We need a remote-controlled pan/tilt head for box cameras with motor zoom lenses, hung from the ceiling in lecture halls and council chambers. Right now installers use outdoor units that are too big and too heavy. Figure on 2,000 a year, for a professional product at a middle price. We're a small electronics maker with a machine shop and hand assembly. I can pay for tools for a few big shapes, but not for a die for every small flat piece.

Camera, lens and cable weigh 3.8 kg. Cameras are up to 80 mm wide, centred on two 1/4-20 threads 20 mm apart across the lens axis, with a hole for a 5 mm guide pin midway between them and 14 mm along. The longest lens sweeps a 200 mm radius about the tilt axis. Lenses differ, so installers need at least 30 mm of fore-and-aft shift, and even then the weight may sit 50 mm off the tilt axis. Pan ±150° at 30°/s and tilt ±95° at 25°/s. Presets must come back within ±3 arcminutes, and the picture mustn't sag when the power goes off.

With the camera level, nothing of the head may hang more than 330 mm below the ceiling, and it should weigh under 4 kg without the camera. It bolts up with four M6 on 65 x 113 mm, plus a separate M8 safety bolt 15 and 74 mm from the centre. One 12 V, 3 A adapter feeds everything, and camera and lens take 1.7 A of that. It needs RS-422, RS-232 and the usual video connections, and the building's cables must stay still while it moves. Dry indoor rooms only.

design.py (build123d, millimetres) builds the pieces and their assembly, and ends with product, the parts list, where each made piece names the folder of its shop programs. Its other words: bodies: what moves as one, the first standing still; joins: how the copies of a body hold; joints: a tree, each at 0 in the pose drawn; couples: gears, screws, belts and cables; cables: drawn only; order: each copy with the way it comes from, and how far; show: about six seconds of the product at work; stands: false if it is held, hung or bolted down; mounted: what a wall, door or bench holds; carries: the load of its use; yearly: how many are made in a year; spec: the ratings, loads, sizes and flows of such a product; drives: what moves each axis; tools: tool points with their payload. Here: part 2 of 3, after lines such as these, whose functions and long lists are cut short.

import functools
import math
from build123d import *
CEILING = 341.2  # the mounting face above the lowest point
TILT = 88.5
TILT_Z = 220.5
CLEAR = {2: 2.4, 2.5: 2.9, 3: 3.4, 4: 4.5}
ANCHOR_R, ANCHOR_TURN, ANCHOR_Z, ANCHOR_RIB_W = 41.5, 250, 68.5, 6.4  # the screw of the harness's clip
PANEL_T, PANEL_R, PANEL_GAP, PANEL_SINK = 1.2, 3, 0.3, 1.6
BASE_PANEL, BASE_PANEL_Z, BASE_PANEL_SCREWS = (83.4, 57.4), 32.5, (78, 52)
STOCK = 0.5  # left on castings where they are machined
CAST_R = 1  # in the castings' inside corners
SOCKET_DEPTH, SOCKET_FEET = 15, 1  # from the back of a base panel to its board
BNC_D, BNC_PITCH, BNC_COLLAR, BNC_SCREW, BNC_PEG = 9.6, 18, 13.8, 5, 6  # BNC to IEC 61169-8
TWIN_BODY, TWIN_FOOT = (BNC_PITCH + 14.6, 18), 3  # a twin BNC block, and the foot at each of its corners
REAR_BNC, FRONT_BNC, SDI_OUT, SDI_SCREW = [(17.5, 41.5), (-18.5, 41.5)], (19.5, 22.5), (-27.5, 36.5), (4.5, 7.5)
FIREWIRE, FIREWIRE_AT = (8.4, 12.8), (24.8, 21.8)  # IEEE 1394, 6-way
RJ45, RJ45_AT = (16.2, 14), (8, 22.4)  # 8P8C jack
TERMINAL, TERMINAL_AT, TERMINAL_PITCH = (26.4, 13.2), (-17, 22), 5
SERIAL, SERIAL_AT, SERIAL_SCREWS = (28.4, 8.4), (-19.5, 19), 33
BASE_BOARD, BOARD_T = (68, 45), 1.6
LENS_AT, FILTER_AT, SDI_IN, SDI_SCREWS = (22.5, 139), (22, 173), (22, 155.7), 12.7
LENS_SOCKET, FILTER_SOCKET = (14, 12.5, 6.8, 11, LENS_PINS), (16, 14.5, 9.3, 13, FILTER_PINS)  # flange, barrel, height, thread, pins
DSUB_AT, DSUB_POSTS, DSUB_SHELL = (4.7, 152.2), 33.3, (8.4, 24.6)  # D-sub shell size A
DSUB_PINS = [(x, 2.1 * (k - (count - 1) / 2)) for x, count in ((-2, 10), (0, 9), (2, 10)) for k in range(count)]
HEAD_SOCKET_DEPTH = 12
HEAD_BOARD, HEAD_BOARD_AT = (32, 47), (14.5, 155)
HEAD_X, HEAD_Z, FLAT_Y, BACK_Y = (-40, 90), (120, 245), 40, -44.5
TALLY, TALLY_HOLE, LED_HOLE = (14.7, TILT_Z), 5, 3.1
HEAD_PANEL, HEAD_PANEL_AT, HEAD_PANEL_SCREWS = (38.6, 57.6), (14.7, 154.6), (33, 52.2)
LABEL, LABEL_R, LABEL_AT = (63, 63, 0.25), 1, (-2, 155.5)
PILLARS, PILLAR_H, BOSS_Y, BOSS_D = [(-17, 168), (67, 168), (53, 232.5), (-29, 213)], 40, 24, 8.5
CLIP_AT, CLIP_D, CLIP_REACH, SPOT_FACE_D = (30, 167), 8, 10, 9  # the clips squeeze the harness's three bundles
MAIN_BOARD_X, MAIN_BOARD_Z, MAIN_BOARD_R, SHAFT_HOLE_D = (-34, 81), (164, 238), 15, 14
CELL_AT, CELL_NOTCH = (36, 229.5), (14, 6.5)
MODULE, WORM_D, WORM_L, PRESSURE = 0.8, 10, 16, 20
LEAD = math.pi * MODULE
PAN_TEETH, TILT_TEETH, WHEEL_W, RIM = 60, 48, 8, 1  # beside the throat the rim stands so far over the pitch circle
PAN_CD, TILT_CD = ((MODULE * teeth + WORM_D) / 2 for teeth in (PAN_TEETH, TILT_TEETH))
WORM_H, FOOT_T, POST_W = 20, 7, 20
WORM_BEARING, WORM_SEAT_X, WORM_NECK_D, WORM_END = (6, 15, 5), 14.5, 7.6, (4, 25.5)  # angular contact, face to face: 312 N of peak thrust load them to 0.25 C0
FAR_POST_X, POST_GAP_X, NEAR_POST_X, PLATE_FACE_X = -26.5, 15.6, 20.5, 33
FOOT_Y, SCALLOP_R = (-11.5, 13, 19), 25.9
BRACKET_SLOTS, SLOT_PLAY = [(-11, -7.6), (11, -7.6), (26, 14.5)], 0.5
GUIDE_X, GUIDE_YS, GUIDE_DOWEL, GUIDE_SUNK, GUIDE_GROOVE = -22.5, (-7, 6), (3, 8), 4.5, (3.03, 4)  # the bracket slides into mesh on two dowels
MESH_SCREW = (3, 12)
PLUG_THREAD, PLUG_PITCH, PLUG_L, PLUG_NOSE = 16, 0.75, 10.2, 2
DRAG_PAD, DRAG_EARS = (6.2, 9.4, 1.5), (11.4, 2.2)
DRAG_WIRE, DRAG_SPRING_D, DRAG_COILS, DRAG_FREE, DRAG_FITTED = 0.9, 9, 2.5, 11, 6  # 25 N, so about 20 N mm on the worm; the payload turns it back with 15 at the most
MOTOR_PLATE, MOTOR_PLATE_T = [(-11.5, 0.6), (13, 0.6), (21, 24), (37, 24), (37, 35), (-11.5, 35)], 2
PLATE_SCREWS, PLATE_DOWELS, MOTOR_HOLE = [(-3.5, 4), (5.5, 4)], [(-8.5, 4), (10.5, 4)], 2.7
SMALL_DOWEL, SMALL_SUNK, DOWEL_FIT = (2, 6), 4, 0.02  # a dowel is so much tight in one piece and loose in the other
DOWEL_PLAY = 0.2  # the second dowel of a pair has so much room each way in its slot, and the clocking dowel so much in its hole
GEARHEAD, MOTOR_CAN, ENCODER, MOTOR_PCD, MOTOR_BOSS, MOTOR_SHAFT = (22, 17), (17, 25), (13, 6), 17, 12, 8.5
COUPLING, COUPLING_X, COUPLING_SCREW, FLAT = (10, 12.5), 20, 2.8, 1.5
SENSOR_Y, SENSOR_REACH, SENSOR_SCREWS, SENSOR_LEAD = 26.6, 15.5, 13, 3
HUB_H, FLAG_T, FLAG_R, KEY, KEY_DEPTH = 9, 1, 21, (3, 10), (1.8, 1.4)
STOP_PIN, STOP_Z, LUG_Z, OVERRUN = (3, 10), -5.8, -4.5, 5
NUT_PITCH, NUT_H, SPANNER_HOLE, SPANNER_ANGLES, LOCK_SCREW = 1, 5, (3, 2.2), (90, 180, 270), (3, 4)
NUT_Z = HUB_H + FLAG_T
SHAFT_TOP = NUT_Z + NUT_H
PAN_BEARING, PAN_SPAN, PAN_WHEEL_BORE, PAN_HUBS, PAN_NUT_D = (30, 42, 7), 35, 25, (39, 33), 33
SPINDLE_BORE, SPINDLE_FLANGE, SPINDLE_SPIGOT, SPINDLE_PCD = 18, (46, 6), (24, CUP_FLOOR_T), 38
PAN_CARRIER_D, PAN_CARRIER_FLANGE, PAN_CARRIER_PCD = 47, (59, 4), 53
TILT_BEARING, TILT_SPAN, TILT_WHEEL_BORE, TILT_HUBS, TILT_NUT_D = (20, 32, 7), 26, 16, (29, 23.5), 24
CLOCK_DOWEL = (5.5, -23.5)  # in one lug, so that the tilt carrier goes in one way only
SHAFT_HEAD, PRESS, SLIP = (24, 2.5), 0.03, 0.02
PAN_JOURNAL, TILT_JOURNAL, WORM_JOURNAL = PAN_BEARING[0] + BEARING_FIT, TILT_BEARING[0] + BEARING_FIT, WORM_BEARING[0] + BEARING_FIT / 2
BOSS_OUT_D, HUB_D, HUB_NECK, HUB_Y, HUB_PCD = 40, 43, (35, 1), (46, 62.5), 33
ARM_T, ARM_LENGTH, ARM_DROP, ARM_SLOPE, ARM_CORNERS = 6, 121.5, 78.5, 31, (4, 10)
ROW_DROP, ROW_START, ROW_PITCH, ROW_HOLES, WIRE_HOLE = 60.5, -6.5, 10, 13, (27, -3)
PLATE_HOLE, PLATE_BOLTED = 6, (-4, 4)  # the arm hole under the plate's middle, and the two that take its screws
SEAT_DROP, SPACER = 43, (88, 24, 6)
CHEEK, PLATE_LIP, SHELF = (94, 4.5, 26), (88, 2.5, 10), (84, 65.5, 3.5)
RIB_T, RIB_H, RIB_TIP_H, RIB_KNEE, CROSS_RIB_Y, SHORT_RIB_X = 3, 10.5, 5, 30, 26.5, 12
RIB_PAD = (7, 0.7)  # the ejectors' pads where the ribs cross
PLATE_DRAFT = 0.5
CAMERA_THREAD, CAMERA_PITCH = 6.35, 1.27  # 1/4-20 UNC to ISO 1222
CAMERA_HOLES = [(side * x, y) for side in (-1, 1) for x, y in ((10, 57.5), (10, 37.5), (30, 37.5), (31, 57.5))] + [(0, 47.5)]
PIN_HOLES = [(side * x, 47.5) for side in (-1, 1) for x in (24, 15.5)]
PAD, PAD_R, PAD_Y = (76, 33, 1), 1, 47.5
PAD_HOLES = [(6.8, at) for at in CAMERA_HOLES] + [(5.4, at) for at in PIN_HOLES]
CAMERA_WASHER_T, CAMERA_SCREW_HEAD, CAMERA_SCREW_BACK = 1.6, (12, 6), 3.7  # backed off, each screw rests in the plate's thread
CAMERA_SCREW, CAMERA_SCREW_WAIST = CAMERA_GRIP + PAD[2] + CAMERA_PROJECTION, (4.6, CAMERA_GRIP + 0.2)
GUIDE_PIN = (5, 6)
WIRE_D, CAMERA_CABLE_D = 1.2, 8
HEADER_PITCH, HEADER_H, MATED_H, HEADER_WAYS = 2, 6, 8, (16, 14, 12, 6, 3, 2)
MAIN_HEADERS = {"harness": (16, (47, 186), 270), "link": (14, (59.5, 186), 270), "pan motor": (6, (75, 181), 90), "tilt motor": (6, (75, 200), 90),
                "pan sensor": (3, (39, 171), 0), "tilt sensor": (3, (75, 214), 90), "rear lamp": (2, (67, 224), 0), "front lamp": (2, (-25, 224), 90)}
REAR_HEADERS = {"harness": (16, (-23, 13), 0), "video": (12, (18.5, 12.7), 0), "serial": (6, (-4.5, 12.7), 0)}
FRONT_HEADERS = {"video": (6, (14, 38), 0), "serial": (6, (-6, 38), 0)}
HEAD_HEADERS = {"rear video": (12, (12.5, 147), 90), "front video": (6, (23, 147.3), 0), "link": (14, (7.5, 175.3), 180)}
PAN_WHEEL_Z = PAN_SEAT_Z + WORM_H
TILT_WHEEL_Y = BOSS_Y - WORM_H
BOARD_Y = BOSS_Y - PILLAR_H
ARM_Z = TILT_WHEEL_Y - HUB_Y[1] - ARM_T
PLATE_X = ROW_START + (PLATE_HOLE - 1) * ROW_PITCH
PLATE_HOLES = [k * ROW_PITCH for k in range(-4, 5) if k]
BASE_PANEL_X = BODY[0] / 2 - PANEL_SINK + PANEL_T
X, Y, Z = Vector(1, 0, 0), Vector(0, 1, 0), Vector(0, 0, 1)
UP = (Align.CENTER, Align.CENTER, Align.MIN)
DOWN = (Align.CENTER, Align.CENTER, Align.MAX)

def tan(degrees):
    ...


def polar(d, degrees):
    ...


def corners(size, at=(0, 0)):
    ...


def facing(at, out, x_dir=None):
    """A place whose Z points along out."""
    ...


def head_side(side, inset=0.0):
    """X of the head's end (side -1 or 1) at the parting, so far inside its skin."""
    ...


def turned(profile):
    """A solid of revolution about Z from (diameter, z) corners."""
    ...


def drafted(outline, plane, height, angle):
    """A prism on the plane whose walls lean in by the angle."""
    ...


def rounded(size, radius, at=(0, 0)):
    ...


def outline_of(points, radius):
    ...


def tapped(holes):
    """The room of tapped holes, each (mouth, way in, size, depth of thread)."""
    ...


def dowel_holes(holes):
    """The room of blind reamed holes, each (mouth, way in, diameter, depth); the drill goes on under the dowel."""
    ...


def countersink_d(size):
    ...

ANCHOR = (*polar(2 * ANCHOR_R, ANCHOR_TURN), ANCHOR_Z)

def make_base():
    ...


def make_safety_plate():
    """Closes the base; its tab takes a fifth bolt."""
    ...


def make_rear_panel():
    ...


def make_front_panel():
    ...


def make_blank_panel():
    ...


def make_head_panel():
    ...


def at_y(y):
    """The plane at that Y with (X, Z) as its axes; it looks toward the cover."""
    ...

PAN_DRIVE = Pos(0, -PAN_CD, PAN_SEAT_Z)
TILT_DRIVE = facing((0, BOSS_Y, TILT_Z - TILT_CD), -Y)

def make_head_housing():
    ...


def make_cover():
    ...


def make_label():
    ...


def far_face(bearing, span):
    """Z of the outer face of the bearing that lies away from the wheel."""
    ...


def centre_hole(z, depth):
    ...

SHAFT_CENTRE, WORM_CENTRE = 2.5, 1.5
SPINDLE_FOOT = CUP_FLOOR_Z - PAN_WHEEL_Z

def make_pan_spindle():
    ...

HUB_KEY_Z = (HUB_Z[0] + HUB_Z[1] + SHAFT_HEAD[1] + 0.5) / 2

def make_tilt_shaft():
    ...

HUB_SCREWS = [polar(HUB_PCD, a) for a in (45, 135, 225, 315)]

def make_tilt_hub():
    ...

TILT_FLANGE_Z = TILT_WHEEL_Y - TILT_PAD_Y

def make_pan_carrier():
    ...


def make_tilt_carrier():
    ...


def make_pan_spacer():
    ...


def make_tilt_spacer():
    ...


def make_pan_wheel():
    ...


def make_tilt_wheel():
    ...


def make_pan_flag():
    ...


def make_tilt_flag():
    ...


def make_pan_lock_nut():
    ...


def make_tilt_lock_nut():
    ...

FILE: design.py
# ---------------------------------------------------------------- worm drive

def worm_profile():
    tip, half, seat, journal, w, (end_d, end) = WORM_D + 2 * MODULE, WORM_L / 2, WORM_SEAT_X, WORM_JOURNAL, WORM_BEARING[2], WORM_END
    return [(journal - 0.6, -seat - w), (journal, -seat - w + 0.3), (journal, -seat), (WORM_NECK_D, -seat), (WORM_NECK_D, -half), (tip - 2, -half), (tip, -half + 1),
            (tip, half), (WORM_NECK_D, half), (WORM_NECK_D, seat), (journal, seat), (journal, seat + w - 0.3), (journal - 0.6, seat + w),
            (end_d - SLIP, seat + w), (end_d - SLIP, end - 0.3), (end_d - 0.6, end)]


WORM_ROOT_D = WORM_D - 2.4 * MODULE
WORM_ROOT_W = LEAD / 2 - 2.4 * MODULE * tan(PRESSURE)


def make_worm():
    """One start, right hand. The flanks are polished after hardening, not thread-ground."""
    root, top = WORM_ROOT_D / 2, WORM_D / 2 + MODULE + 0.1
    flank = WORM_ROOT_W / 2 + (top - root) * tan(PRESSURE)
    with BuildPart() as groove:
        with BuildLine():
            Helix(LEAD, LEAD, WORM_D / 2)
        with BuildSketch(Plane.XZ):
            Polygon((root, -WORM_ROOT_W / 2), (top, -flank), (top, flank), (root, WORM_ROOT_W / 2), align=None)
        sweep(is_frenet=True)
    profile = worm_profile()
    with BuildPart() as worm:
        add(Rot(0, 0, 90) * turned([(0, profile[0][1]), *profile, *centre_hole(WORM_END[1], WORM_CENTRE)]))
        for turn in range(-4, 4):
            add(Pos(0, 0, turn * LEAD) * groove.part, mode=Mode.SUBTRACT, clean=False)
        with Locations((0, FLAT, COUPLING_X + 0.5)):
            Box(6, 2, 6, align=(Align.CENTER, Align.MIN, Align.MIN), mode=Mode.SUBTRACT)
    return worm.part


def bracket_outline():
    with BuildSketch() as outline:
        back, far, near = FOOT_Y
        Polygon((FAR_POST_X, back), (PLATE_FACE_X, back), (PLATE_FACE_X, near), (0, near), (0, far), (FAR_POST_X, far), align=None)
        with Locations((0, PAN_CD)):
            Circle(SCALLOP_R, mode=Mode.SUBTRACT)
        fillet(outline.vertices(), 1)
    return outline.sketch


BRACKET_H, POSTS = WORM_H + POST_W / 2, ((FAR_POST_X, -POST_GAP_X), (POST_GAP_X, NEAR_POST_X))
BRACKET_TAPS = [((PLATE_FACE_X, y, z), -X, 3, 7.5) for y, z in PLATE_SCREWS]
BRACKET_DOWELS = [((PLATE_FACE_X, y, z), -X, SMALL_DOWEL[0] - DOWEL_FIT, SMALL_SUNK) for y, z in PLATE_DOWELS]
MESH_TAP = ((0, FOOT_Y[0], FOOT_T / 2), Y, MESH_SCREW[0], PAN_CD - SCALLOP_R - FOOT_Y[0])
BEARING_END = WORM_SEAT_X + WORM_BEARING[2]
PLUG_TAP_DEPTH, PLUG_RUN_OUT = 5.3, 1.2


def make_worm_bracket():
    with BuildPart() as bracket:
        extrude(bracket_outline(), FOOT_T)
        with BuildSketch():
            for x0, x1 in POSTS:
                with Locations(((x0 + x1) / 2, 0)):
                    Rectangle(x1 - x0, POST_W)
            add(bracket_outline(), mode=Mode.INTERSECT)
        extrude(amount=BRACKET_H)
        with BuildSketch():
            with Locations(BRACKET_SLOTS):
                SlotCenterToCenter(2 * SLOT_PLAY, CLEAR[3], rotation=90)
        extrude(amount=FOOT_T, mode=Mode.SUBTRACT)
        with Locations((GUIDE_X, 0)):
            Box(GUIDE_GROOVE[0], 2 * PAN_CD, GUIDE_GROOVE[1], align=UP, mode=Mode.SUBTRACT)
        seat, thread, core = WORM_BEARING[1], FAR_POST_X + PLUG_TAP_DEPTH, FAR_POST_X + PLUG_TAP_DEPTH + PLUG_RUN_OUT
        bore = [(0, FAR_POST_X), (PLUG_THREAD, FAR_POST_X), (PLUG_THREAD, thread), (PLUG_THREAD - PLUG_PITCH, thread), (PLUG_THREAD - PLUG_PITCH, core),
                (seat, core), (seat, BEARING_END), (seat - 2, BEARING_END), (seat - 2, NEAR_POST_X), (0, NEAR_POST_X)]
        add(facing((0, 0, WORM_H), X) * turned(bore), mode=Mode.SUBTRACT)
        with Locations(facing(MESH_TAP[0], -Y)):
            Hole(MESH_SCREW[0] / 2, MESH_TAP[3] + 1)  # M3
        add(tapped(BRACKET_TAPS) + dowel_holes(BRACKET_DOWELS), mode=Mode.SUBTRACT)
    return bracket.part


PLUG_POCKET, PLUG_SLOT, PLUG_KEYWAY = (DRAG_PAD[1] + 0.4, DRAG_PAD[2] + DRAG_FITTED), (1.5, 1.5), (DRAG_EARS[1] + 0.3, PLUG_NOSE)


def plug_profile():
    nose = WORM_BEARING[1] - 0.2
    return [(PLUG_THREAD - 1, -PLUG_L), (PLUG_THREAD, -PLUG_L + 0.5), (PLUG_THREAD, -PLUG_NOSE - 0.6), (nose, -PLUG_NOSE), (nose, 0)]


def make_end_plug():
    """Screwed in until the bearings have no end float, and locked with thread lock. It holds the drag's spring and keys its pad."""
    with BuildPart() as plug:
        add(turned([(0, -PLUG_L), *plug_profile(), (0, 0)]))
        Hole(PLUG_POCKET[0] / 2, PLUG_POCKET[1])
        Box(PLUG_THREAD + 1, *PLUG_KEYWAY, align=DOWN, mode=Mode.SUBTRACT)
        with Locations((0, 0, -PLUG_L)):
            Box(PLUG_THREAD + 1, *PLUG_SLOT, align=UP, mode=Mode.SUBTRACT)
    return plug.part


def make_drag_pad():
    """Rubs on the far bearing's inner ring, so that a run-in worm still holds its load with the power off."""
    bore, d, t = DRAG_PAD
    with BuildPart() as pad:
        with BuildSketch():
            Circle(d / 2)
            RectangleRounded(*DRAG_EARS, 0.4)
            Circle(bore / 2, mode=Mode.SUBTRACT)
        extrude(amount=t)
    return pad.part


def make_drag_spring():
    with BuildPart() as spring:
        Cylinder(DRAG_SPRING_D / 2, DRAG_FITTED, align=UP)
        Hole(DRAG_SPRING_D / 2 - DRAG_WIRE)
    return spring.part


MOTOR_SCREWS = [(y, WORM_H + z) for y, z in (polar(MOTOR_PCD, a) for a in (45, 135, 225, 315))]
SENSOR_Z = WORM_H + HUB_H + FLAG_T / 2
SENSOR_HOLES = [(SENSOR_Y + side * SENSOR_SCREWS / 2, SENSOR_Z) for side in (-1, 1)]
PLATE_DOWEL_HOLE = SMALL_DOWEL[0] + DOWEL_FIT
PLATE_FITS = [([(0, WORM_H)], MOTOR_BOSS), (PLATE_DOWELS[:1], PLATE_DOWEL_HOLE)]  # reamed: with the second dowel's slot they put the gearhead on the worm's axis


def make_motor_plate():
    with BuildPart() as plate:
        with BuildSketch():
            add(outline_of(MOTOR_PLATE, 2))
            for spots, d in (*PLATE_FITS, (MOTOR_SCREWS, MOTOR_HOLE), (PLATE_SCREWS, CLEAR[3]), (SENSOR_HOLES, 2)):
                with Locations(spots):
                    Circle(d / 2, mode=Mode.SUBTRACT)
            with Locations(PLATE_DOWELS[1]):
                SlotCenterToCenter(2 * DOWEL_PLAY, PLATE_DOWEL_HOLE, mode=Mode.SUBTRACT)
            with Locations((SENSOR_Y, SENSOR_Z + 5)):  # the sensor's lead is laid in from the edge
                SlotCenterToCenter(10, SENSOR_LEAD, rotation=90, mode=Mode.SUBTRACT)
        extrude(amount=MOTOR_PLATE_T)
    return plate.part


# ---------------------------------------------------------------- arm and camera plate

ROW = [(ROW_START + k * ROW_PITCH, -ROW_DROP) for k in range(ROW_HOLES)]


def arm_outline():
    r = HUB_D / 2
    apex = polar(HUB_D, 90 - ARM_SLOPE)
    with BuildSketch() as outline:
        with BuildLine():
            Polyline((-r, 0), (-r, -ARM_DROP), (ARM_LENGTH, -ARM_DROP), (ARM_LENGTH, apex[1] - (ARM_LENGTH - apex[0]) * tan(ARM_SLOPE)), apex)
            ThreePointArc(apex, polar(HUB_D, 135), (-r, 0))
        make_face()
        fillet(outline.vertices().group_by(Axis.X)[-1].sort_by(Axis.Y)[-1], ARM_CORNERS[1])
        fillet(outline.vertices().group_by(Axis.Y)[0], ARM_CORNERS[0])
    return outline.sketch


def make_arm():
    with BuildPart() as arm:
        extrude(arm_outline(), ARM_T)
        with Locations(HUB_SCREWS):
            Hole(CLEAR[4] / 2)
        with Locations(ROW + [WIRE_HOLE]):
            Hole(2)  # M4
    return arm.part


PLATE_HOLE_Z = SEAT_DROP - ROW_DROP


def make_plate_spacer():
    with BuildPart() as block:
        extrude(rounded(SPACER[:2], 2, (0, -SPACER[1] / 2)), SPACER[2])
        with Locations([(x, PLATE_HOLE_Z) for x in PLATE_HOLES]):
            Hole(CLEAR[4] / 2)
    return block.part


@functools.cache
def camera_plate_casting():
    """X runs along the arm, Y out from it, and the camera's seat is z = 0."""
    (length, reach, t), below = SHELF, -PLATE_DRAFT * 2
    with BuildPart() as plate:
        cheek = CHEEK[1] + STOCK + 0.3
        add(drafted(rounded((CHEEK[0], cheek), 0.4, (0, CHEEK[1] - cheek / 2)), Plane.XY, -CHEEK[2], -PLATE_DRAFT))
        lip = PLATE_LIP[1] + STOCK + 0.3
        add(drafted(rounded((PLATE_LIP[0], lip), 0.4, (0, PLATE_LIP[1] - lip / 2)), Plane.XY, PLATE_LIP[2], 1))
        for width, z, way in ((CHEEK[0], -CHEEK[2], 1), (PLATE_LIP[0], PLATE_LIP[2], -1)):  # rounded ends
            with BuildSketch(at_y(CHEEK[1] + 1)):
                with Locations((0, z + way)):
                    Rectangle(width + 2, 2.02)
                with Locations((0, z + way * 4)):
                    RectangleRounded(width - 0.3, 8, 2, mode=Mode.SUBTRACT)
            extrude(amount=cheek + 2, mode=Mode.SUBTRACT)
        with BuildPart() as shelf:
            add(drafted(rounded((length, reach - 1), 0.5, (0, (reach + 1) / 2)), Plane.XY, -RIB_H, below))
            with BuildSketch(Plane.YZ):
                Polygon((RIB_KNEE, -RIB_H), (reach + 1, -RIB_H - 1), (reach + 1, -RIB_TIP_H), align=None)
            extrude(amount=length, both=True, mode=Mode.SUBTRACT)
            inner, near, far = length / 2 - RIB_T, CROSS_RIB_Y - RIB_T / 2, CROSS_RIB_Y + RIB_T / 2
            bays = [(-inner, inner, far, reach + 5), (-inner, -SHORT_RIB_X - RIB_T / 2, CHEEK[1] + 0.5, near),
                    (SHORT_RIB_X + RIB_T / 2, inner, CHEEK[1] + 0.5, near), (RIB_T / 2 - SHORT_RIB_X, SHORT_RIB_X - RIB_T / 2, CHEEK[1] + 0.5, near)]
            for x0, x1, y0, y1 in bays:
                with BuildPart(mode=Mode.SUBTRACT) as bay:
                    add(drafted(rounded((x1 - x0, y1 - y0), 1.5, ((x0 + x1) / 2, (y0 + y1) / 2)), Plane.XY.offset(-t), -RIB_H, 3))
                    fillet(bay.faces().sort_by(Axis.Z)[-1].edges(), CAST_R)
        with Locations([facing((side * SHORT_RIB_X, CROSS_RIB_Y, -t + 0.5), -Z) for side in (-1, 1)]):
            Cone(RIB_PAD[0] / 2 + 0.3, RIB_PAD[0] / 2, RIB_H - t + 0.5 + RIB_PAD[1], align=UP)
        with BuildSketch(Plane.XY.offset(-RIB_H + 1)):  # the pointer to the arm's holes
            Polygon((-1.5, CHEEK[1] - 0.4), (1.5, CHEEK[1] - 0.4), (0, CHEEK[1] + 0.5), align=None)
        extrude(amount=RIB_H - CHEEK[2] - 0.5)
    return plate.part


def make_camera_plate():
    with BuildPart() as plate:
        add(camera_plate_casting())
        split(bisect_by=at_y(0), keep=Keep.BOTTOM)
        with Locations([facing((x, 0, PLATE_HOLE_Z), -Y) for x in PLATE_HOLES]):
            Hole(CLEAR[4] / 2, CHEEK[1] + 1)
        with Locations(CAMERA_HOLES):
            Hole(CAMERA_THREAD / 2, SHELF[2] + 0.5)
        with Locations(PIN_HOLES):
            Hole(2, SHELF[2] + 0.5)  # M4
    return plate.part


def make_pad():
    with BuildPart() as pad:
        with BuildSketch():
            add(rounded(PAD[:2], PAD_R, (0, PAD_Y)))
            for d, at in PAD_HOLES:
                with Locations(at):
                    Circle(d / 2, mode=Mode.SUBTRACT)
        extrude(amount=PAD[2])
    return pad.part


def camera_screw_profile():
    (head, h), (waist, bare), tip = CAMERA_SCREW_HEAD, CAMERA_SCREW_WAIST, CAMERA_SCREW
    return [(head - 1, -h), (head, -h + 0.5), (head, 0), (waist, 0), (waist, bare), (CAMERA_THREAD, bare), (CAMERA_THREAD, tip - 0.8), (CAMERA_THREAD - 1.6, tip)]


COIN_SLOT, PIN_SLOT = (2, 2.5), (1, 1)


def make_camera_screw():
    with BuildPart() as screw:
        add(turned([(0, -CAMERA_SCREW_HEAD[1]), *camera_screw_profile(), (0, CAMERA_SCREW)]))
        with Locations((0, 0, -CAMERA_SCREW_HEAD[1])):
            Box(CAMERA_SCREW_HEAD[0] + 1, *COIN_SLOT, align=UP, mode=Mode.SUBTRACT)
    return screw.part


def guide_pin_profile():
    (d, h), stud = GUIDE_PIN, SHELF[2] + 0.5
    return [(3, -stud), (4, -stud + 0.5), (4, -1.2), (3, -1.2), (3, 0), (d, 0), (d, h - 1.2), (d - 1, h)]


def make_guide_pin():
    with BuildPart() as pin:
        add(turned([(0, -SHELF[2] - 0.5), *guide_pin_profile(), (0, GUIDE_PIN[1])]))
        with Locations((0, 0, GUIDE_PIN[1])):
            Box(GUIDE_PIN[0] + 1, *PIN_SLOT, align=DOWN, mode=Mode.SUBTRACT)
    return pin.part


# ---------------------------------------------------------------- boards

def board(outline, holes):
    with BuildPart() as bare:
        extrude(outline, BOARD_T)
        with Locations(holes):
            Hole(1.6)
    return bare.part


def main_board_outline():
    with BuildSketch() as outline:
        with Locations((MAIN_BOARD_X[0], MAIN_BOARD_Z[0])):
            Rectangle(MAIN_BOARD_X[1] - MAIN_BOARD_X[0], MAIN_BOARD_Z[1] - MAIN_BOARD_Z[0], align=Align.MIN)
        fillet(outline.vertices().group_by(Axis.Y)[-1], MAIN_BOARD_R)
        fillet(outline.vertices().group_by(Axis.Y)[0], 2)
        with Locations((0, TILT_Z)):
            Circle(SHAFT_HOLE_D / 2, mode=Mode.SUBTRACT)
        with Locations((CELL_AT[0], MAIN_BOARD_Z[1])):  # a finger's way to the cell
            RectangleRounded(CELL_NOTCH[0], 2 * CELL_NOTCH[1], 4, mode=Mode.SUBTRACT)
    return outline.sketch


def make_main_board():
    return board(main_board_outline(), PILLARS)


# The parts' side of a socket board looks into the housing, so the rear board and the head board run along -Y.
REAR_BOARD_SCREWS = [(y, z + BNC_PEG) for y, z in REAR_BNC]
FRONT_BOARD_SCREWS = [(FRONT_BNC[0], FRONT_BNC[1] - BNC_PEG), (SERIAL_AT[0] + SERIAL_SCREWS / 2, SERIAL_AT[1])]
HEAD_BOARD_SCREWS = [(DSUB_AT[0], DSUB_AT[1] + side * DSUB_POSTS / 2) for side in (-1, 1)]


def turned_over(spots):
    return [(-y, z) for y, z in spots]


def make_rear_board():
    return board(rounded(BASE_BOARD, 2, (0, BASE_PANEL_Z)), turned_over(REAR_BOARD_SCREWS))


def make_front_board():
    return board(rounded(BASE_BOARD, 2, (0, BASE_PANEL_Z)), FRONT_BOARD_SCREWS)


def make_head_board():
    return board(rounded(HEAD_BOARD, 3, turned_over([HEAD_BOARD_AT])[0]), turned_over(HEAD_BOARD_SCREWS))


# ---------------------------------------------------------------- bought parts

def shank(d, length):
    tip = 0.12 * d
    return [(0, -length), (d - 2 * tip, -length), (d, tip - length)]


def cross_recess(d, top):
    with BuildPart() as recess:
        with BuildSketch(Plane.XZ):
            Polygon((-0.2 * d, top - 0.5 * d), (0.2 * d, top - 0.5 * d), (0.56 * d, top + 0.01), (-0.56 * d, top + 0.01), align=None)
        blade = extrude(amount=0.11 * d, both=True)
        add(Rot(0, 0, 90) * blade)
    return recess.part


def pan_screw(d, length):
    head, h = {2: (4, 1.6), 2.5: (5, 2.1), 3: (5.6, 2.4), 4: (8, 3.1)}[d]
    with BuildPart() as screw:
        add(turned([*shank(d, length), (d, 0), (head, 0), (head, h), (0, h)]))
        fillet(screw.edges().sort_by(Axis.Z)[-1], 0.55 * h)
        add(cross_recess(d, h), mode=Mode.SUBTRACT)
    return screw.part


def flat_screw(d, length):
    head = countersink_d(d)
    with BuildPart() as screw:
        add(turned([*shank(d, length), (d, (d - head) / 2), (head, 0), (0, 0)]))
        add(cross_recess(d, 0), mode=Mode.SUBTRACT)
    return screw.part


def socket_screw(d, length, head=0.0):
    """A cap screw, or without a head a set screw."""
    with BuildPart() as screw:
        add(turned([*shank(d, length), (d, 0), *([(head, 0), (head, 0.9 * d), (0.9 * head, d), (0, d)] if head else [(0, 0)])]))
        with BuildSketch(Plane.XY.offset(d if head else 0)):
            RegularPolygon(0.4 * d if head else 0.25 * d, 6, major_radius=False)
        extrude(amount=-0.5 * d, mode=Mode.SUBTRACT)
    return screw.part


def make_bracket_screw():
    """M3 x 12 with a captive washer, whose underside is z = 0."""
    with BuildPart() as screw:
        add(Pos(0, 0, 0.5) * socket_screw(3, 12, 5.5))
        Cylinder(3, 0.5, align=UP)
    return screw.part


def make_lock_screw():
    """Its brass tip stands on z = 0."""
    (d, length), tip = LOCK_SCREW, (1.4, 0.7)
    with BuildPart() as screw:
        add(Pos(0, 0, length) * socket_screw(d, length - tip[1]))
        Cylinder(tip[0] / 2, tip[1], align=UP)
    return screw.part


def ring(bore, d, h):
    with BuildPart() as part:
        Cylinder(d / 2, h, align=UP)
        Hole(bore / 2)
    return part.part


def nut(d, flats, h):
    with BuildPart() as part:
        with BuildSketch():
            RegularPolygon(flats / 2, 6, major_radius=False)
            Circle(d / 2, mode=Mode.SUBTRACT)
        extrude(amount=h)
    return part.part


def standoff(flats, h, stud, depth):
    """A hexagon post with an M3 stud below and an M3 hole above."""
    with BuildPart() as post:
        with BuildSketch():
            RegularPolygon(flats / 2, 6, major_radius=False)
        extrude(amount=h)
        Cylinder(1.5, stud, align=DOWN)
        with Locations((0, 0, h)):
            Hole(1.5, depth)
    return post.part


def bearing_ring(size, outer, grooved=True):
    """One ring of a shielded ball bearing; the shields sit in the outer one."""
    bore, d, w = size
    pitch, ball = (bore + d) / 2, (d - bore) / 4
    with BuildPart() as part:
        with BuildSketch(Plane.XZ) as section:
            r0, r1 = (pitch / 2 + 0.3 * ball, d / 2) if outer else (bore / 2, pitch / 2 - 0.3 * ball)
            with Locations((r0, 0)):
                Rectangle(r1 - r0, w, align=Align.MIN)
            chamfer(section.vertices().group_by(Axis.X)[-1 if outer else 0], 0.04 * w)
            if outer:
                with Locations((r0 + 0.1, 0.9), (r0 + 0.1, w - 0.9)):
                    Rectangle(0.6 * ball - 0.05, 0.3, align=(Align.MAX, Align.CENTER))
            if grooved:
                with Locations((pitch / 2, w / 2)):
                    Circle(0.51 * ball, mode=Mode.SUBTRACT)
        revolve(axis=Axis.Z)
    return part.part


def bearing_balls(size, count):
    bore, d, w = size
    pitch, ball = (bore + d) / 2, (d - bore) / 4
    with BuildPart() as balls:
        with Locations((0, 0, w / 2 - 0.2 * ball)):
            add(ring(pitch - 0.35 * ball, pitch + 0.35 * ball, 0.8 * ball))
        with Locations((0, 0, w / 2)):
            with PolarLocations(pitch / 2, count):
                Sphere(ball / 2)
    return balls.part


def make_key():
    with BuildPart() as key:
        with BuildSketch():
            SlotOverall(KEY[1], KEY[0])
        extrude(amount=KEY[0])
    return key.part


def dowel(d, length):
    c = 0.1 * d
    return turned([(0, 0), (d - 2 * c, 0), (d, c), (d, length - c), (d - 2 * c, length), (0, length)])


def make_gearhead():
    d, length = GEARHEAD
    with BuildPart() as gearhead:
        Cylinder(d / 2, length, align=DOWN)
        chamfer(gearhead.edges().filter_by(GeomType.CIRCLE), 0.4)
        Cylinder((MOTOR_BOSS - SLIP) / 2, MOTOR_PLATE_T, align=UP)
        Hole(WORM_END[0] / 2 + 0.05, 4)
        with PolarLocations(MOTOR_PCD / 2, 4, 45):
            Hole(1.25, 4)
    return gearhead.part


def make_motor():
    (d, length), top = MOTOR_CAN, -GEARHEAD[1]
    return turned([(0, top), (d, top), (d, top - length + 0.5), (d - 1, top - length), (0, top - length)])


def make_encoder():
    (d, length), top = ENCODER, -GEARHEAD[1] - MOTOR_CAN[1]
    return turned([(0, top), (d, top), (d, top - length + 1), (d - 2, top - length), (0, top - length)])


MOTOR_X = PLATE_FACE_X + MOTOR_PLATE_T
SET_SCREW_Z = [COUPLING_X + COUPLING_SCREW, COUPLING_X + COUPLING[1] - COUPLING_SCREW]


def make_motor_shaft():
    with BuildPart() as shaft:
        with Locations((0, 0, MOTOR_X - MOTOR_SHAFT)):
            Cylinder(WORM_END[0] / 2, MOTOR_SHAFT + 4, align=UP)
            with Locations((0, FLAT, 0)):
                Box(6, 2, MOTOR_SHAFT - 3, align=(Align.CENTER, Align.MIN, Align.MIN), mode=Mode.SUBTRACT)
    return shaft.part


def make_coupling():
    (d, length), z = COUPLING, COUPLING_X
    with BuildPart() as coupling:
        mid = z + length / 2
        add(turned([(WORM_END[0], z), (d, z), (d, mid - 1), (d - 1.5, mid - 1), (d - 1.5, mid + 1), (d, mid + 1), (d, z + length), (WORM_END[0], z + length)]))
        with Locations([facing((0, d / 2, at), Y) for at in SET_SCREW_Z]):
            Hole(1.25, d / 2 - 1)
    return coupling.part


def make_photo_sensor():
    """Stands on z = 0 with its slot open toward +Z. The beam crosses 1.5 under the tips; the flag reaches 1.8 past it."""
    with BuildPart() as sensor:
        with BuildSketch():
            SlotCenterToCenter(SENSOR_SCREWS, 5.5)
            with GridLocations(SENSOR_SCREWS, 0, 2, 1):
                Circle(1.1, mode=Mode.SUBTRACT)
        extrude(amount=2)
        Box(6, 9.6, SENSOR_REACH, align=UP)
        with Locations((0, 0, 5)):
            Box(7, 3, SENSOR_REACH, align=UP, mode=Mode.SUBTRACT)
    return sensor.part


def bnc_barrel(z0, z1):
    """A BNC socket's barrel with its bayonet pins, insulator and contact."""
    with BuildPart() as barrel:
        add(turned([(0, z0), (BNC_D, z0), (BNC_D, z1 - 0.3), (BNC_D - 0.5, z1), (8.3, z1), (8.3, z1 - 8.4), (4.7, z1 - 8.4), (4.7, z1 - 3.3),
                    (2.1, z1 - 3.3), (2.1, z1 - 3.6), (1.3, z1 - 3.6), (1.3, z1 - 8), (0, z1 - 8)]))
        with Locations([facing((side * 4.4, 0, z1 - 3), X * side) for side in (-1, 1)]):
            Cylinder(1, 1.1, align=UP)
    return barrel.part


SOCKET_BACK = -PANEL_T - SOCKET_DEPTH
TWIN_FEET = [s - TWIN_FOOT for s in TWIN_BODY]


def make_twin_bnc():
    """Its body stands clear of the board on four feet and the boss of its screw."""
    with BuildPart() as block:
        with Locations((0, 0, -PANEL_T)):
            Box(*TWIN_BODY, SOCKET_DEPTH - SOCKET_FEET, align=DOWN)
            with GridLocations(BNC_PITCH, 0, 2, 1):
                Cylinder(BNC_COLLAR / 2, PANEL_T + 0.6, align=UP)
            with Locations((0, -BNC_SCREW)):
                Hole(1.5, 6)
        with GridLocations(BNC_PITCH, 0, 2, 1):
            add(bnc_barrel(0, 12))
        with Locations((0, 0, SOCKET_BACK)):
            with GridLocations(*TWIN_FEET, 2, 2):
                Box(TWIN_FOOT, TWIN_FOOT, SOCKET_FEET, align=UP)
            with Locations((0, BNC_PEG)):
                Box(6, 6, SOCKET_FEET, align=UP)
                Hole(1.5, 6)
    return block.part


def make_sdi_socket():
    with BuildPart() as socket:
        with Locations((0, 0, -PANEL_T)):
            with Locations((0, -1.5)):
                Box(13, 16, SOCKET_DEPTH, align=DOWN)
            with Locations((SDI_SCREW[0], -SDI_SCREW[1])):
                Hole(1, 5)
        with BuildSketch(Plane.XY.offset(-PANEL_T)):  # a collar with two flats
            Circle(5.7)
            Rectangle(10.4, 12, mode=Mode.INTERSECT)
        extrude(amount=PANEL_T + 0.6)
        add(Rot(0, 0, 90) * bnc_barrel(0, 14))
    return socket.part


def make_serial_socket():
    with BuildPart() as socket:
        with Locations((0, 0, -PANEL_T)):
            with Locations((2, 0)):
                Box(SERIAL_SCREWS + 4, SERIAL[1] + 1.5, SOCKET_DEPTH, align=DOWN)
            Box(SERIAL_SCREWS + 4, SERIAL[1] + 1.5, 6, align=DOWN)
            Box(*SERIAL, PANEL_T + 1, align=UP)
            with GridLocations(SERIAL[0] - 2, 0, 2, 1):  # latch blocks
                Box(2, SERIAL[1], PANEL_T + 4.5, align=UP)
            with GridLocations(SERIAL_SCREWS, 0, 2, 1):
                Hole(1, 5)
        with BuildSketch():
            RectangleRounded(22.5, 6.4, 1.5)
            RectangleRounded(21.3, 5.2, 1, mode=Mode.SUBTRACT)
            Rectangle(19, 2.4)
        extrude(amount=4.8)
        with Locations((SERIAL_SCREWS / 2, 0, SOCKET_BACK)):
            Hole(1.5, 6)
    return socket.part


def make_firewire_socket():
    with BuildPart() as socket:
        Box(*FIREWIRE, -SOCKET_BACK, align=DOWN)
        with BuildSketch():
            Polygon((-2.7, 5.5), (-2.7, -3.6), (-1.2, -5.5), (1.2, -5.5), (2.7, -3.6), (2.7, 5.5), align=None)
            Rectangle(1.6, 6.5, mode=Mode.SUBTRACT)
        extrude(amount=-9, mode=Mode.SUBTRACT)
    return socket.part


def make_rj45_socket():
    with BuildPart() as socket:
        Box(*RJ45, -SOCKET_BACK, align=DOWN)
        with BuildSketch():
            for width, y0, y1 in ((11.9, -4, 3), (6.3, 3, 4.7), (4.1, 4.7, 6)):
                with Locations((0, (y0 + y1) / 2)):
                    Rectangle(width, y1 - y0)
        extrude(amount=-13, mode=Mode.SUBTRACT)
        with Locations((0, -4, -7.5)):
            with GridLocations(1.02, 0, 8, 1):
                Box(0.4, 4, 11)
    return socket.part


def make_terminal_block():
    with BuildPart() as block:
        Box(*TERMINAL, -SOCKET_BACK, align=DOWN)
        with GridLocations(TERMINAL_PITCH, 0, 5, 1):
            with Locations((0, -3)):
                Hole(1.9, 2)
                Box(0.7, 3.8, 2.8, align=DOWN, mode=Mode.SUBTRACT)
            with Locations((0, 2.8)):
                Box(3.4, 4, 8, align=DOWN, mode=Mode.SUBTRACT)
    return block.part


def round_socket(flange, barrel, height, thread, pins, rings=0):
    back = -PANEL_T - HEAD_SOCKET_DEPTH
    with BuildPart() as socket:
        add(turned([(0, back), (thread - 2, back), (thread - 2, -7), (thread, -7), (thread, 0), (flange, 0), (flange, 1.2), (barrel, 1.2), (barrel, height - 0.4),
                    (barrel - 0.8, height), (barrel - 2.2, height), (barrel - 2.2, 2), (barrel - 3.6, 2), (barrel - 3.6, height - 1), (0, height - 1)]))
        with Locations((0, 0, height - 1)):
            for count, r in pins:
                with PolarLocations(r, count):
                    Hole(0.45, 3)
        for z in (height - 1.5 - 1.2 * k for k in range(rings)):  # the thread for the plug's ring
            add(turned([(barrel + 0.2, z - 0.45), (barrel + 0.2, z + 0.45), (barrel - 1.1, z)]), mode=Mode.SUBTRACT)
    return socket.part

def make_flange_bnc():
    with BuildPart() as socket:
        extrude(rounded((17.5, 17.5), 2), 1.5)
        with GridLocations(SDI_SCREWS, SDI_SCREWS, 2, 2):
            Hole(1.6)
        Cylinder(5.6, 5.5, align=UP)
        Cylinder(4.5, PANEL_T + HEAD_SOCKET_DEPTH, align=DOWN)
        add(bnc_barrel(1, 18.7))
    return socket.part


def dsub_outline(more=0.0):
    (w, length), lean = [s / 2 + more for s in DSUB_SHELL], 1.4
    return outline_of([(-w, -length), (w, -length + lean), (w, length - lean), (-w, length)], 2)


def make_camera_socket():
    with BuildPart() as socket:
        with Locations((0, 0, -PANEL_T)):
            Box(12, 39.2, HEAD_SOCKET_DEPTH, align=DOWN)
            add(extrude(dsub_outline(), PANEL_T + 6, mode=Mode.PRIVATE))
            with GridLocations(0, DSUB_POSTS, 1, 2):
                Hole(1.5, HEAD_SOCKET_DEPTH + 1)
        with Locations((0, 0, 6)):
            with Locations(DSUB_PINS):
                Box(0.8, 0.8, 3, align=DOWN, mode=Mode.SUBTRACT)
    return socket.part


def header_size(ways):
    """JST PH in one row, JST PHD in two."""
    return (HEADER_PITCH * ways + 2, 4.5) if ways < 14 else (HEADER_PITCH * ways / 2 + 2, 5)


def header(ways):
    length, width = header_size(ways)
    with BuildPart() as shroud:
        Box(length, width, HEADER_H, align=UP)
        with Locations((0, 0, 1.5)):
            Box(length - 1.2, width - 1.2, HEADER_H, align=UP, mode=Mode.SUBTRACT)
            with Locations((0, width / 2)):  # keyway
                Box(2, 2, HEADER_H, align=UP, mode=Mode.SUBTRACT)
    return shroud.part


def lead_plug(ways):
    length, width = header_size(ways)
    with BuildPart() as plug:
        with Locations((0, 0, 1.5)):
            Box(length - 1.2, width - 1.2 + PRESS, MATED_H - 1.5, align=UP)
            Box(1.8, width / 2, MATED_H - 1.5, align=(Align.CENTER, Align.MIN, Align.MIN))
        with Locations((0, 0, MATED_H)):
            Box(length, width, 1, align=DOWN)
    return plug.part


def make_cell_holder():
    """Open toward +Y, where the cell slides in; both faces are cut back for finger and thumb."""
    with BuildPart() as holder:
        with Locations((0, -2.5)):
            Box(21.6, 17, 4.2, align=UP)
        with BuildSketch(Plane.XY.offset(0.5)):
            Circle(10.05)
            Rectangle(19.2, 12, align=(Align.CENTER, Align.MIN))  # the side walls end as two catches
            with Locations((0, 3.6)):
                Rectangle(22, 12, align=(Align.CENTER, Align.MIN))
        extrude(amount=3.2, mode=Mode.SUBTRACT)
        extrude(rounded((CELL_NOTCH[0], 2 * CELL_NOTCH[1]), 4, (0, MAIN_BOARD_Z[1] - CELL_AT[1])), 4.2, mode=Mode.SUBTRACT)
    return holder.part


def make_cell():
    return turned([(0, 0), (20, 0), (20, 2.9), (17.6, 2.9), (17.6, 3.2), (0, 3.2)])


def make_lamp():
    with BuildPart() as lamp:
        Cylinder(1.5, 4.2, align=UP)
        fillet(lamp.edges().sort_by(Axis.Z)[-1], 1.4)
        Cylinder(1.9, 1, align=DOWN)
        with GridLocations(0, 2.54, 1, 2):
            Box(0.5, 0.5, 3, align=DOWN)
    return lamp.part


def make_lens():
    with BuildPart() as lens:
        add(turned([(0, -2.2), (TALLY_HOLE - 0.15, -2.2), (TALLY_HOLE - 0.15, 0), (8, 0), (7.4, 0.6), (4.6, 0.6), (4.6, 2.7), (0, 2.7)]))
        fillet(lens.edges().sort_by(Axis.Z)[-1], 1.8)
    return lens.part


def make_cable_clip():
    with BuildPart() as clip:
        with BuildSketch(Plane.YZ):
            with Locations((-4, 0)):
                Rectangle(CLIP_REACH + 4, 2, align=Align.MIN)
            with Locations((CLIP_REACH, CLIP_D / 2 + 1)):
                Circle(CLIP_D / 2 + 1)
                Circle(CLIP_D / 2, mode=Mode.SUBTRACT)
        extrude(amount=4, both=True)
        Hole(1.6, 3)
    return clip.part


def make_cable_liner():
    """The harness turns and slides on it at each end of the spindle."""
    bore, length, flange = SPINDLE_BORE - 2, 11, SPINDLE_BORE + 6
    return turned([(bore, -length), (SPINDLE_BORE - 0.6, -length), (SPINDLE_BORE + PRESS, 0.8 - length), (SPINDLE_BORE + PRESS, 0), (flange, 0), (flange, 1),
                   (bore + 1, 1), (bore, 0.5)])


POST_H = 4.8


def make_camera_plug():
    """Metal hood on the camera socket; z = 0 is the panel's face."""
    with BuildPart() as plug:
        with BuildSketch(Plane.YZ):
            add(outline_of([(-19.6, POST_H), (19.6, POST_H), (19.6, 19), (10, 19), (10, 39), (-14.4, 39), (-14.4, 24), (-19.6, 19)], 1.2))
        extrude(amount=7.8, both=True)
        extrude(dsub_outline(0.6).moved(Location((0, 0, 0.5))), POST_H)
        extrude(dsub_outline(-0.015), 6, mode=Mode.SUBTRACT)
        with Locations([facing((7.8, y, 26.7), X) for y in (-9.5, 6.3)]):  # the hood's screws
            Hole(2.8, 1.2)
            add(cross_recess(2.5, -1.2), mode=Mode.SUBTRACT)
        with Locations([(0, y, 27 + 1.2 * k) for y in (-14.4, 10) for k in range(8)]):  # grip
            Box(13, 0.6, 0.6, mode=Mode.SUBTRACT)
    return plug.part


FREE_PLUG_L, FERRITE = 56, (19, 30)


def make_free_plug():
    """Moulded plug at the camera's end; it points along -Z."""
    with BuildPart() as plug:
        with BuildSketch(Plane.XZ):
            add(outline_of([(-26, 0), (26, 0), (26, 20), (17, 20), (17, 31), (9, 37), (-9, 37), (-17, 31), (-17, 20), (-26, 20)], 2.5))
        extrude(amount=7.5, both=True)
        chamfer([e for f in plug.faces().filter_by(Axis.Y) for e in f.edges() if abs(f.center().Y) > 7], 1.2)
        with Locations((0, 7.5, 0), (0, -7.5, 0)):  # a sunk field and a sunk grip with ribs
            for size, z in (((36, 0.6, 11), 10), ((26, 1, 14), 25)):
                with Locations((0, 0, z)):
                    Box(*size, mode=Mode.SUBTRACT)
        with Locations([(0, side * 7, 20 + 2 * k) for side in (-1, 1) for k in range(6)]):
            Box(21, 0.8, 1)
        extrude(rounded((38, 8.4), 2.5), -5.5)
        extrude(rounded((37, 7.4), 2).moved(Location((0, 0, -1))), -5, mode=Mode.SUBTRACT)
        with GridLocations(45, 0, 2, 1):  # thumb screws
            add(turned([(0, -4), (3, -4), (3, 24), (6.4, 24), (5.6, 42), (0, 42)]))
            with Locations((0, 0, 42)):
                Box(1, 7, 1.5, align=DOWN, mode=Mode.SUBTRACT)
        boot = [(d, z + k * 4) for k in range(4) for d, z in ((15 - k, 37), (15 - k, 39.8), (10, 39.8), (10, 41))]
        add(turned([(0, 36), (15, 36), *boot[1:], (11, 53), (11, FREE_PLUG_L), (0, FREE_PLUG_L)]))
        with BuildSketch(Plane.YZ):  # the boot's spine
            Polygon((-7.3, 36), (7.3, 36), (5.4, 53), (-5.4, 53), align=None)
        extrude(amount=1, both=True)
        with Locations((0, 0, FREE_PLUG_L)):
            Hole(CAMERA_CABLE_D / 2, FREE_PLUG_L / 2)
    return plug.part


def make_ferrite():
    d, length = FERRITE
    with BuildPart() as ferrite:
        Cylinder(d / 2, length - 6)
        fillet(ferrite.edges().filter_by(GeomType.CIRCLE), 2)
        Cylinder(6, length)
        Hole(CAMERA_CABLE_D / 2)
        with Locations([facing((*polar(d, a), z), (*polar(2, a), 0), Z) for a in (45, 135, 225, 315) for z in (-6, 6)]):  # left by the pins that held the core
            Hole(0.8, 1.5)
    return ferrite.part


EYE_T = 0.8


def wire_eye(hole, d, reach):
    with BuildPart() as eye:
        with BuildSketch():
            Circle(d / 2)
            Rectangle(reach - 7, 3, align=(Align.MIN, Align.CENTER))
            Circle(hole / 2, mode=Mode.SUBTRACT)
        extrude(amount=EYE_T)
        with Locations(facing((reach - 8, 0, 1.5), X)):
            add(ring(WIRE_D, 3, 8))
    return eye.part


# ---------------------------------------------------------------- places

HUNG = Pos(0, 0, CEILING) * Rot(180, 0, 0)
PAN_AXIS = HUNG * Pos(0, 0, PAN_WHEEL_Z)
TILT_FRAME = facing((0, TILT_WHEEL_Y, TILT_Z), -Y)
TILT_AXIS = HUNG * TILT_FRAME
ARM = TILT_AXIS * Rot(0, 0, TILT)
CAMERA_PLATE = ARM * facing((PLATE_X, -SEAT_DROP, ARM_Z - SPACER[2]), Y)
DRIVES = [HUNG * PAN_DRIVE, HUNG * TILT_DRIVE]
WORMS = [drive * facing((0, 0, WORM_H), X) * Rot(0, 0, phase) for drive, phase in zip(DRIVES, (0, -TILT_TEETH * TILT % 360))]
MOTORS = [drive * facing((MOTOR_X, 0, WORM_H), -X) for drive in DRIVES]
HEAD_PANEL_X = head_side(1, PANEL_SINK - PANEL_T)
BOARD_X = BASE_PANEL_X + SOCKET_BACK
MAIN_BOARD = Location(at_y(BOARD_Y))
REAR_BOARD, FRONT_BOARD = facing((BOARD_X, 0, 0), -X, -Y), facing((-BOARD_X, 0, 0), X)
HEAD_BOARD_PLACE = facing((HEAD_PANEL_X - PANEL_T - HEAD_SOCKET_DEPTH, 0, 0), -X, -Y)
UNDER = Rot(180, 0, 0)
HEAD_CLIP, BASE_CLIP = facing((CLIP_AT[0], BOSS_Y, CLIP_AT[1]), -Y), facing(ANCHOR, -Z, (*polar(2, ANCHOR_TURN - 90), 0))
FREE_PLUG = facing((72, -22, 24), (0.3, 0.2, 0.93), (0.6, 0.7, -0.35))
FERRITES = [facing((103, -11, 100), (0.65, -0.15, 0.75), (0.75, 0, -0.65)), facing((172, -1.5, 114), (0.58, -0.1, -0.81), (0.81, 0, 0.58))]
ARM_FACE_Y = HUB_Y[1] + ARM_T
NEAR_EYE_AT = (TILT_FRAME * Rot(0, 0, TILT) * Pos(*HUB_SCREWS[0], ARM_Z)).position
NEAR_EYE, FAR_EYE = facing(NEAR_EYE_AT, Y, (0.15, 0, 1)), facing((-99.5, ARM_FACE_Y, 335.5), Y, (1, 0, 0.07))
NEAR_EYE_L, FAR_EYE_L = 13.5, 22


def on_rear(at, more=0.0):
    return HUNG * facing((BASE_PANEL_X + more, *at), X)


def on_front(at, more=0.0):
    return HUNG * facing((-BASE_PANEL_X - more, *at), -X)


def on_head(at, more=0.0, side=1):
    return HUNG * facing((head_side(side, PANEL_SINK - PANEL_T - more), *at), X * side)


def header_places():
    """Each board socket by (board, name): its ways and its place in the unit's frame."""
    places = {}
    for name, place, headers, way in (("main", MAIN_BOARD, MAIN_HEADERS, 1), ("rear", REAR_BOARD, REAR_HEADERS, -1),
                                      ("front", FRONT_BOARD, FRONT_HEADERS, 1), ("head", HEAD_BOARD_PLACE, HEAD_HEADERS, -1)):
        for use, (ways, (x, y), turn) in headers.items():
            places[name, use] = ways, place * Pos(way * x, y, BOARD_T) * Rot(0, 0, turn)
    return places


HEADERS = header_places()


def headers_of(ways):
    return [HUNG * place for n, place in HEADERS.values() if n == ways]


PAN_BEARINGS = [PAN_AXIS * Pos(0, 0, z) for z in (far_face(PAN_BEARING, PAN_SPAN), -HUB_H - PAN_BEARING[2])]
TILT_BEARINGS = [TILT_AXIS * Pos(0, 0, z) for z in (far_face(TILT_BEARING, TILT_SPAN), -HUB_H - TILT_BEARING[2])]
NUTS = [axis * Pos(0, 0, NUT_Z) * Rot(0, 0, turn) for axis, turn in ((PAN_AXIS, -90), (ARM, 180))]
WORM_BEARINGS = [place * Pos(0, 0, z) for place in WORMS for z in (-BEARING_END, WORM_SEAT_X)]


if __name__ == "__main__":
    m2x5, m25x5, m3x6, m3x8, m4x12, m4x18 = (pan_screw(*size) for size in ((2, 5), (2.5, 5), (3, 6), (3, 8), (4, 12), (4, 18)))
    cap3x8, cap3x10, cap4x10, set_screw, mesh_screw = (socket_screw(*size) for size in ((3, 8, 5.5), (3, 10, 5.5), (4, 10, 7), (2.5, 3), MESH_SCREW))
    stop_pin, guide_dowel, small_dowel = (dowel(*size) for size in (STOP_PIN, GUIDE_DOWEL, SMALL_DOWEL))
    base_screws, head_screws = corners(BASE_PANEL_SCREWS, (0, BASE_PANEL_Z)), corners(HEAD_PANEL_SCREWS, HEAD_PANEL_AT)
    sdi_screws, bolted = corners((SDI_SCREWS, SDI_SCREWS), SDI_IN), [k * ROW_PITCH for k in PLATE_BOLTED]
    washer_y = CHEEK[1] + PLATE_HOLE_Z * tan(PLATE_DRAFT) + 0.01
    sensors = [drive * facing((PLATE_FACE_X, SENSOR_Y, SENSOR_Z), -X) for drive in DRIVES]
    twins = [on_rear(at) for at in REAR_BNC] + [on_front(FRONT_BNC)]
    keys = [PAN_AXIS * facing((PAN_WHEEL_BORE / 2 - KEY_DEPTH[0], 0, 0), X, Z), ARM * facing((TILT_WHEEL_BORE / 2 - KEY_DEPTH[0], 0, 0), X, Z),
            ARM * facing((TILT_BEARING[0] / 2 - KEY_DEPTH[0], 0, HUB_KEY_Z), X, Z)]
    pins = [axis * facing((STOP_PIN[1] + 0.5 - d / 2, 0, STOP_Z), -X) for axis, d in ((PAN_AXIS, PAN_CARRIER_D), (ARM, BOSS_OUT_D))]
    holder = HUNG * MAIN_BOARD * Pos(*CELL_AT) * Rot(0, 180, 0)
    worm, bracket, plug, plate, gearhead, motor, encoder, shaft = (make() for make in (
        make_worm, make_worm_bracket, make_end_plug, make_motor_plate, make_gearhead, make_motor, make_encoder, make_motor_shaft))
    coupling, sensor, key, twin, lamp, lens, ferrite, camera_screw, lock_screw = (make() for make in (
        make_coupling, make_photo_sensor, make_key, make_twin_bnc, make_lamp, make_lens, make_ferrite, make_camera_screw, make_lock_screw))
    drag_pad, drag_spring, cap3x12, liner, clip = (make() for make in (make_drag_pad, make_drag_spring, make_bracket_screw, make_cable_liner, make_cable_clip))
    plugs = [drive * facing((-BEARING_END, 0, WORM_H), X) for drive in DRIVES]
    assembly = Compound(children=[
        HUNG * make_base(),  # Base-1
        HUNG * make_safety_plate(),  # Safety plate-1
        on_rear((0, 0), -PANEL_T) * make_rear_panel(),  # Rear panel-1
        HUNG * facing((-BASE_PANEL_X, 0, 0), X) * make_front_panel(),  # Front panel-1
        HUNG * REAR_BOARD * make_rear_board(),  # Rear board-1
        HUNG * FRONT_BOARD * make_front_board(),  # Front board-1
        *[place * twin for place in twins],  # Twin BNC socket
        on_rear(FIREWIRE_AT) * make_firewire_socket(),  # 1394 socket-1
        on_rear(RJ45_AT) * make_rj45_socket(),  # RJ45 socket-1
        on_rear(TERMINAL_AT) * make_terminal_block(),  # Terminal block-1
        on_front(SERIAL_AT) * make_serial_socket(),  # Serial socket-1
        on_front(SDI_OUT) * make_sdi_socket(),  # SDI out socket-1
        PAN_AXIS * make_pan_spindle(),  # Pan spindle-1
        *[place * bearing_ring(PAN_BEARING, False) for place in PAN_BEARINGS],  # Pan bearing inner ring
        *[place * bearing_ring(PAN_BEARING, True) for place in PAN_BEARINGS],  # Pan bearing outer ring
        *[place * bearing_balls(PAN_BEARING, 18) for place in PAN_BEARINGS],  # Pan bearing balls
        PAN_AXIS * Pos(0, 0, -HUB_H - PAN_SPAN) * make_pan_spacer(),  # Pan spacer-1
        PAN_AXIS * make_pan_carrier(),  # Pan carrier-1
        PAN_AXIS * make_pan_wheel(),  # Pan wheel-1
        PAN_AXIS * Pos(0, 0, HUB_H) * make_pan_flag(),  # Pan flag-1
        NUTS[0] * make_pan_lock_nut(),  # Pan lock nut-1
        *[PAN_AXIS * place * liner for place in (Pos(0, 0, SHAFT_TOP), Pos(0, 0, SPINDLE_FOOT - SPINDLE_SPIGOT[1]) * UNDER)],  # Cable liner
        *[place * key for place in keys],  # Key
        *[place * stop_pin for place in pins],  # Stop pin
        HUNG * make_head_housing(),  # Head housing-1
        HUNG * make_cover(),  # Cover-1
        HUNG * facing((LABEL_AT[0], FLAT_Y, LABEL_AT[1]), Y) * make_label(),  # Rating label-1
        on_head((0, 0), -PANEL_T) * make_head_panel(),  # Head panel-1
        HUNG * facing((head_side(-1, PANEL_SINK - PANEL_T), 0, 0), X) * make_blank_panel(),  # Blank panel-1
        HUNG * HEAD_BOARD_PLACE * make_head_board(),  # Head board-1
        on_head(LENS_AT) * round_socket(*LENS_SOCKET),  # Lens socket-1
        on_head(LENS_AT, -PANEL_T - 2) * nut(LENS_SOCKET[3], LENS_SOCKET[3] + 2, 2),  # Lens socket nut-1
        on_head(FILTER_AT) * round_socket(*FILTER_SOCKET, rings=4),  # Filter socket-1
        on_head(FILTER_AT, -PANEL_T - 2) * nut(FILTER_SOCKET[3], FILTER_SOCKET[3] + 2, 2),  # Filter socket nut-1
        on_head(SDI_IN) * make_flange_bnc(),  # SDI in socket-1
        on_head(DSUB_AT) * make_camera_socket(),  # Camera socket-1
        *[on_head(at) * standoff(4.8, POST_H, 6, 4) for at in HEAD_BOARD_SCREWS],  # Jack post
        *[place * bracket for place in DRIVES],  # Worm bracket
        *[place * worm for place in WORMS],  # Worm
        *[place * bearing_ring(WORM_BEARING, False, False) for place in WORM_BEARINGS],  # Worm bearing inner ring
        *[place * bearing_ring(WORM_BEARING, True, False) for place in WORM_BEARINGS],  # Worm bearing outer ring
        *[place * plug for place in plugs],  # End plug
        *[place * Pos(0, 0, -DRAG_PAD[2]) * drag_pad for place in plugs],  # Drag pad
        *[place * Pos(0, 0, -PLUG_POCKET[1]) * drag_spring for place in plugs],  # Drag spring
        *[drive * facing((0, cd - (d - SLIP) / 2 - MESH_SCREW[1], FOOT_T / 2), -Y) * mesh_screw
          for drive, cd, d in zip(DRIVES, (PAN_CD, TILT_CD), (PAN_CARRIER_D, BOSS_OUT_D))],  # Mesh screw
        *[drive * Pos(GUIDE_X, y, -GUIDE_SUNK) * guide_dowel for drive in DRIVES for y in GUIDE_YS],  # Dowel 3x8
        *[drive * facing((PLATE_FACE_X - SMALL_SUNK, *at), X) * small_dowel for drive in DRIVES for at in PLATE_DOWELS],  # Dowel 2x6
        TILT_AXIS * Pos(*CLOCK_DOWEL, TILT_FLANGE_Z + SMALL_SUNK - SMALL_DOWEL[1]) * small_dowel,  # Dowel 2x6
        *[place * coupling for place in WORMS],  # Coupling
        *[place * facing((0, FLAT + 3, z), Y) * set_screw for place in WORMS for z in SET_SCREW_Z],  # Set screw
        *[drive * facing((PLATE_FACE_X, 0, 0), X) * plate for drive in DRIVES],  # Motor plate
        MOTORS[0] * gearhead,  # Pan gearhead-1
        MOTORS[0] * motor,  # Pan motor-1
        MOTORS[0] * encoder,  # Pan encoder-1
        WORMS[0] * shaft,  # Pan motor shaft-1
        MOTORS[1] * gearhead,  # Tilt gearhead-1
        MOTORS[1] * motor,  # Tilt motor-1
        MOTORS[1] * encoder,  # Tilt encoder-1
        WORMS[1] * shaft,  # Tilt motor shaft-1
        *[place * sensor for place in sensors],  # Home sensor
        TILT_AXIS * make_tilt_carrier(),  # Tilt carrier-1
        *[place * bearing_ring(TILT_BEARING, False) for place in TILT_BEARINGS],  # Tilt bearing inner ring
        *[place * bearing_ring(TILT_BEARING, True) for place in TILT_BEARINGS],  # Tilt bearing outer ring
        *[place * bearing_balls(TILT_BEARING, 13) for place in TILT_BEARINGS],  # Tilt bearing balls
        ARM * Pos(0, 0, -HUB_H - TILT_SPAN) * make_tilt_spacer(),  # Tilt spacer-1
        ARM * make_tilt_shaft(),  # Tilt shaft-1
        ARM * make_tilt_hub(),  # Tilt hub-1
        ARM * make_tilt_wheel(),  # Tilt wheel-1
        ARM * Pos(0, 0, HUB_H) * make_tilt_flag(),  # Tilt flag-1
        NUTS[1] * make_tilt_lock_nut(),  # Tilt lock nut-1
        *[place * facing((bore / 2, 0, NUT_H / 2), X) * lock_screw for place, bore in zip(NUTS, (PAN_WHEEL_BORE, TILT_WHEEL_BORE))],  # Lock screw
        *[HUNG * facing((x, BOSS_Y, z), -Y) * standoff(5.5, PILLAR_H, 6, 7) for x, z in PILLARS],  # Standoff
        HUNG * MAIN_BOARD * make_main_board(),  # Main board-1
        holder * make_cell_holder(),  # Cell holder-1
        holder * Pos(0, 0, 0.5) * make_cell(),  # Cell-1
        *[place * header(16) for place in headers_of(16)],  # Header 16 way
        *[place * header(14) for place in headers_of(14)],  # Header 14 way
        *[place * header(12) for place in headers_of(12)],  # Header 12 way
        *[place * header(6) for place in headers_of(6)],  # Header 6 way
        *[place * header(3) for place in headers_of(3)],  # Header 3 way
        *[place * header(2) for place in headers_of(2)],  # Header 2 way
        *[place * lead_plug(16) for place in headers_of(16)],  # Lead plug 16 way
        *[place * lead_plug(14) for place in headers_of(14)],  # Lead plug 14 way
        *[place * lead_plug(12) for place in headers_of(12)],  # Lead plug 12 way
        *[place * lead_plug(6) for place in headers_of(6)],  # Lead plug 6 way
        *[place * lead_plug(3) for place in headers_of(3)],  # Lead plug 3 way
        *[place * lead_plug(2) for place in headers_of(2)],  # Lead plug 2 way
        *[HUNG * place * clip for place in (HEAD_CLIP, BASE_CLIP)],  # Cable clip
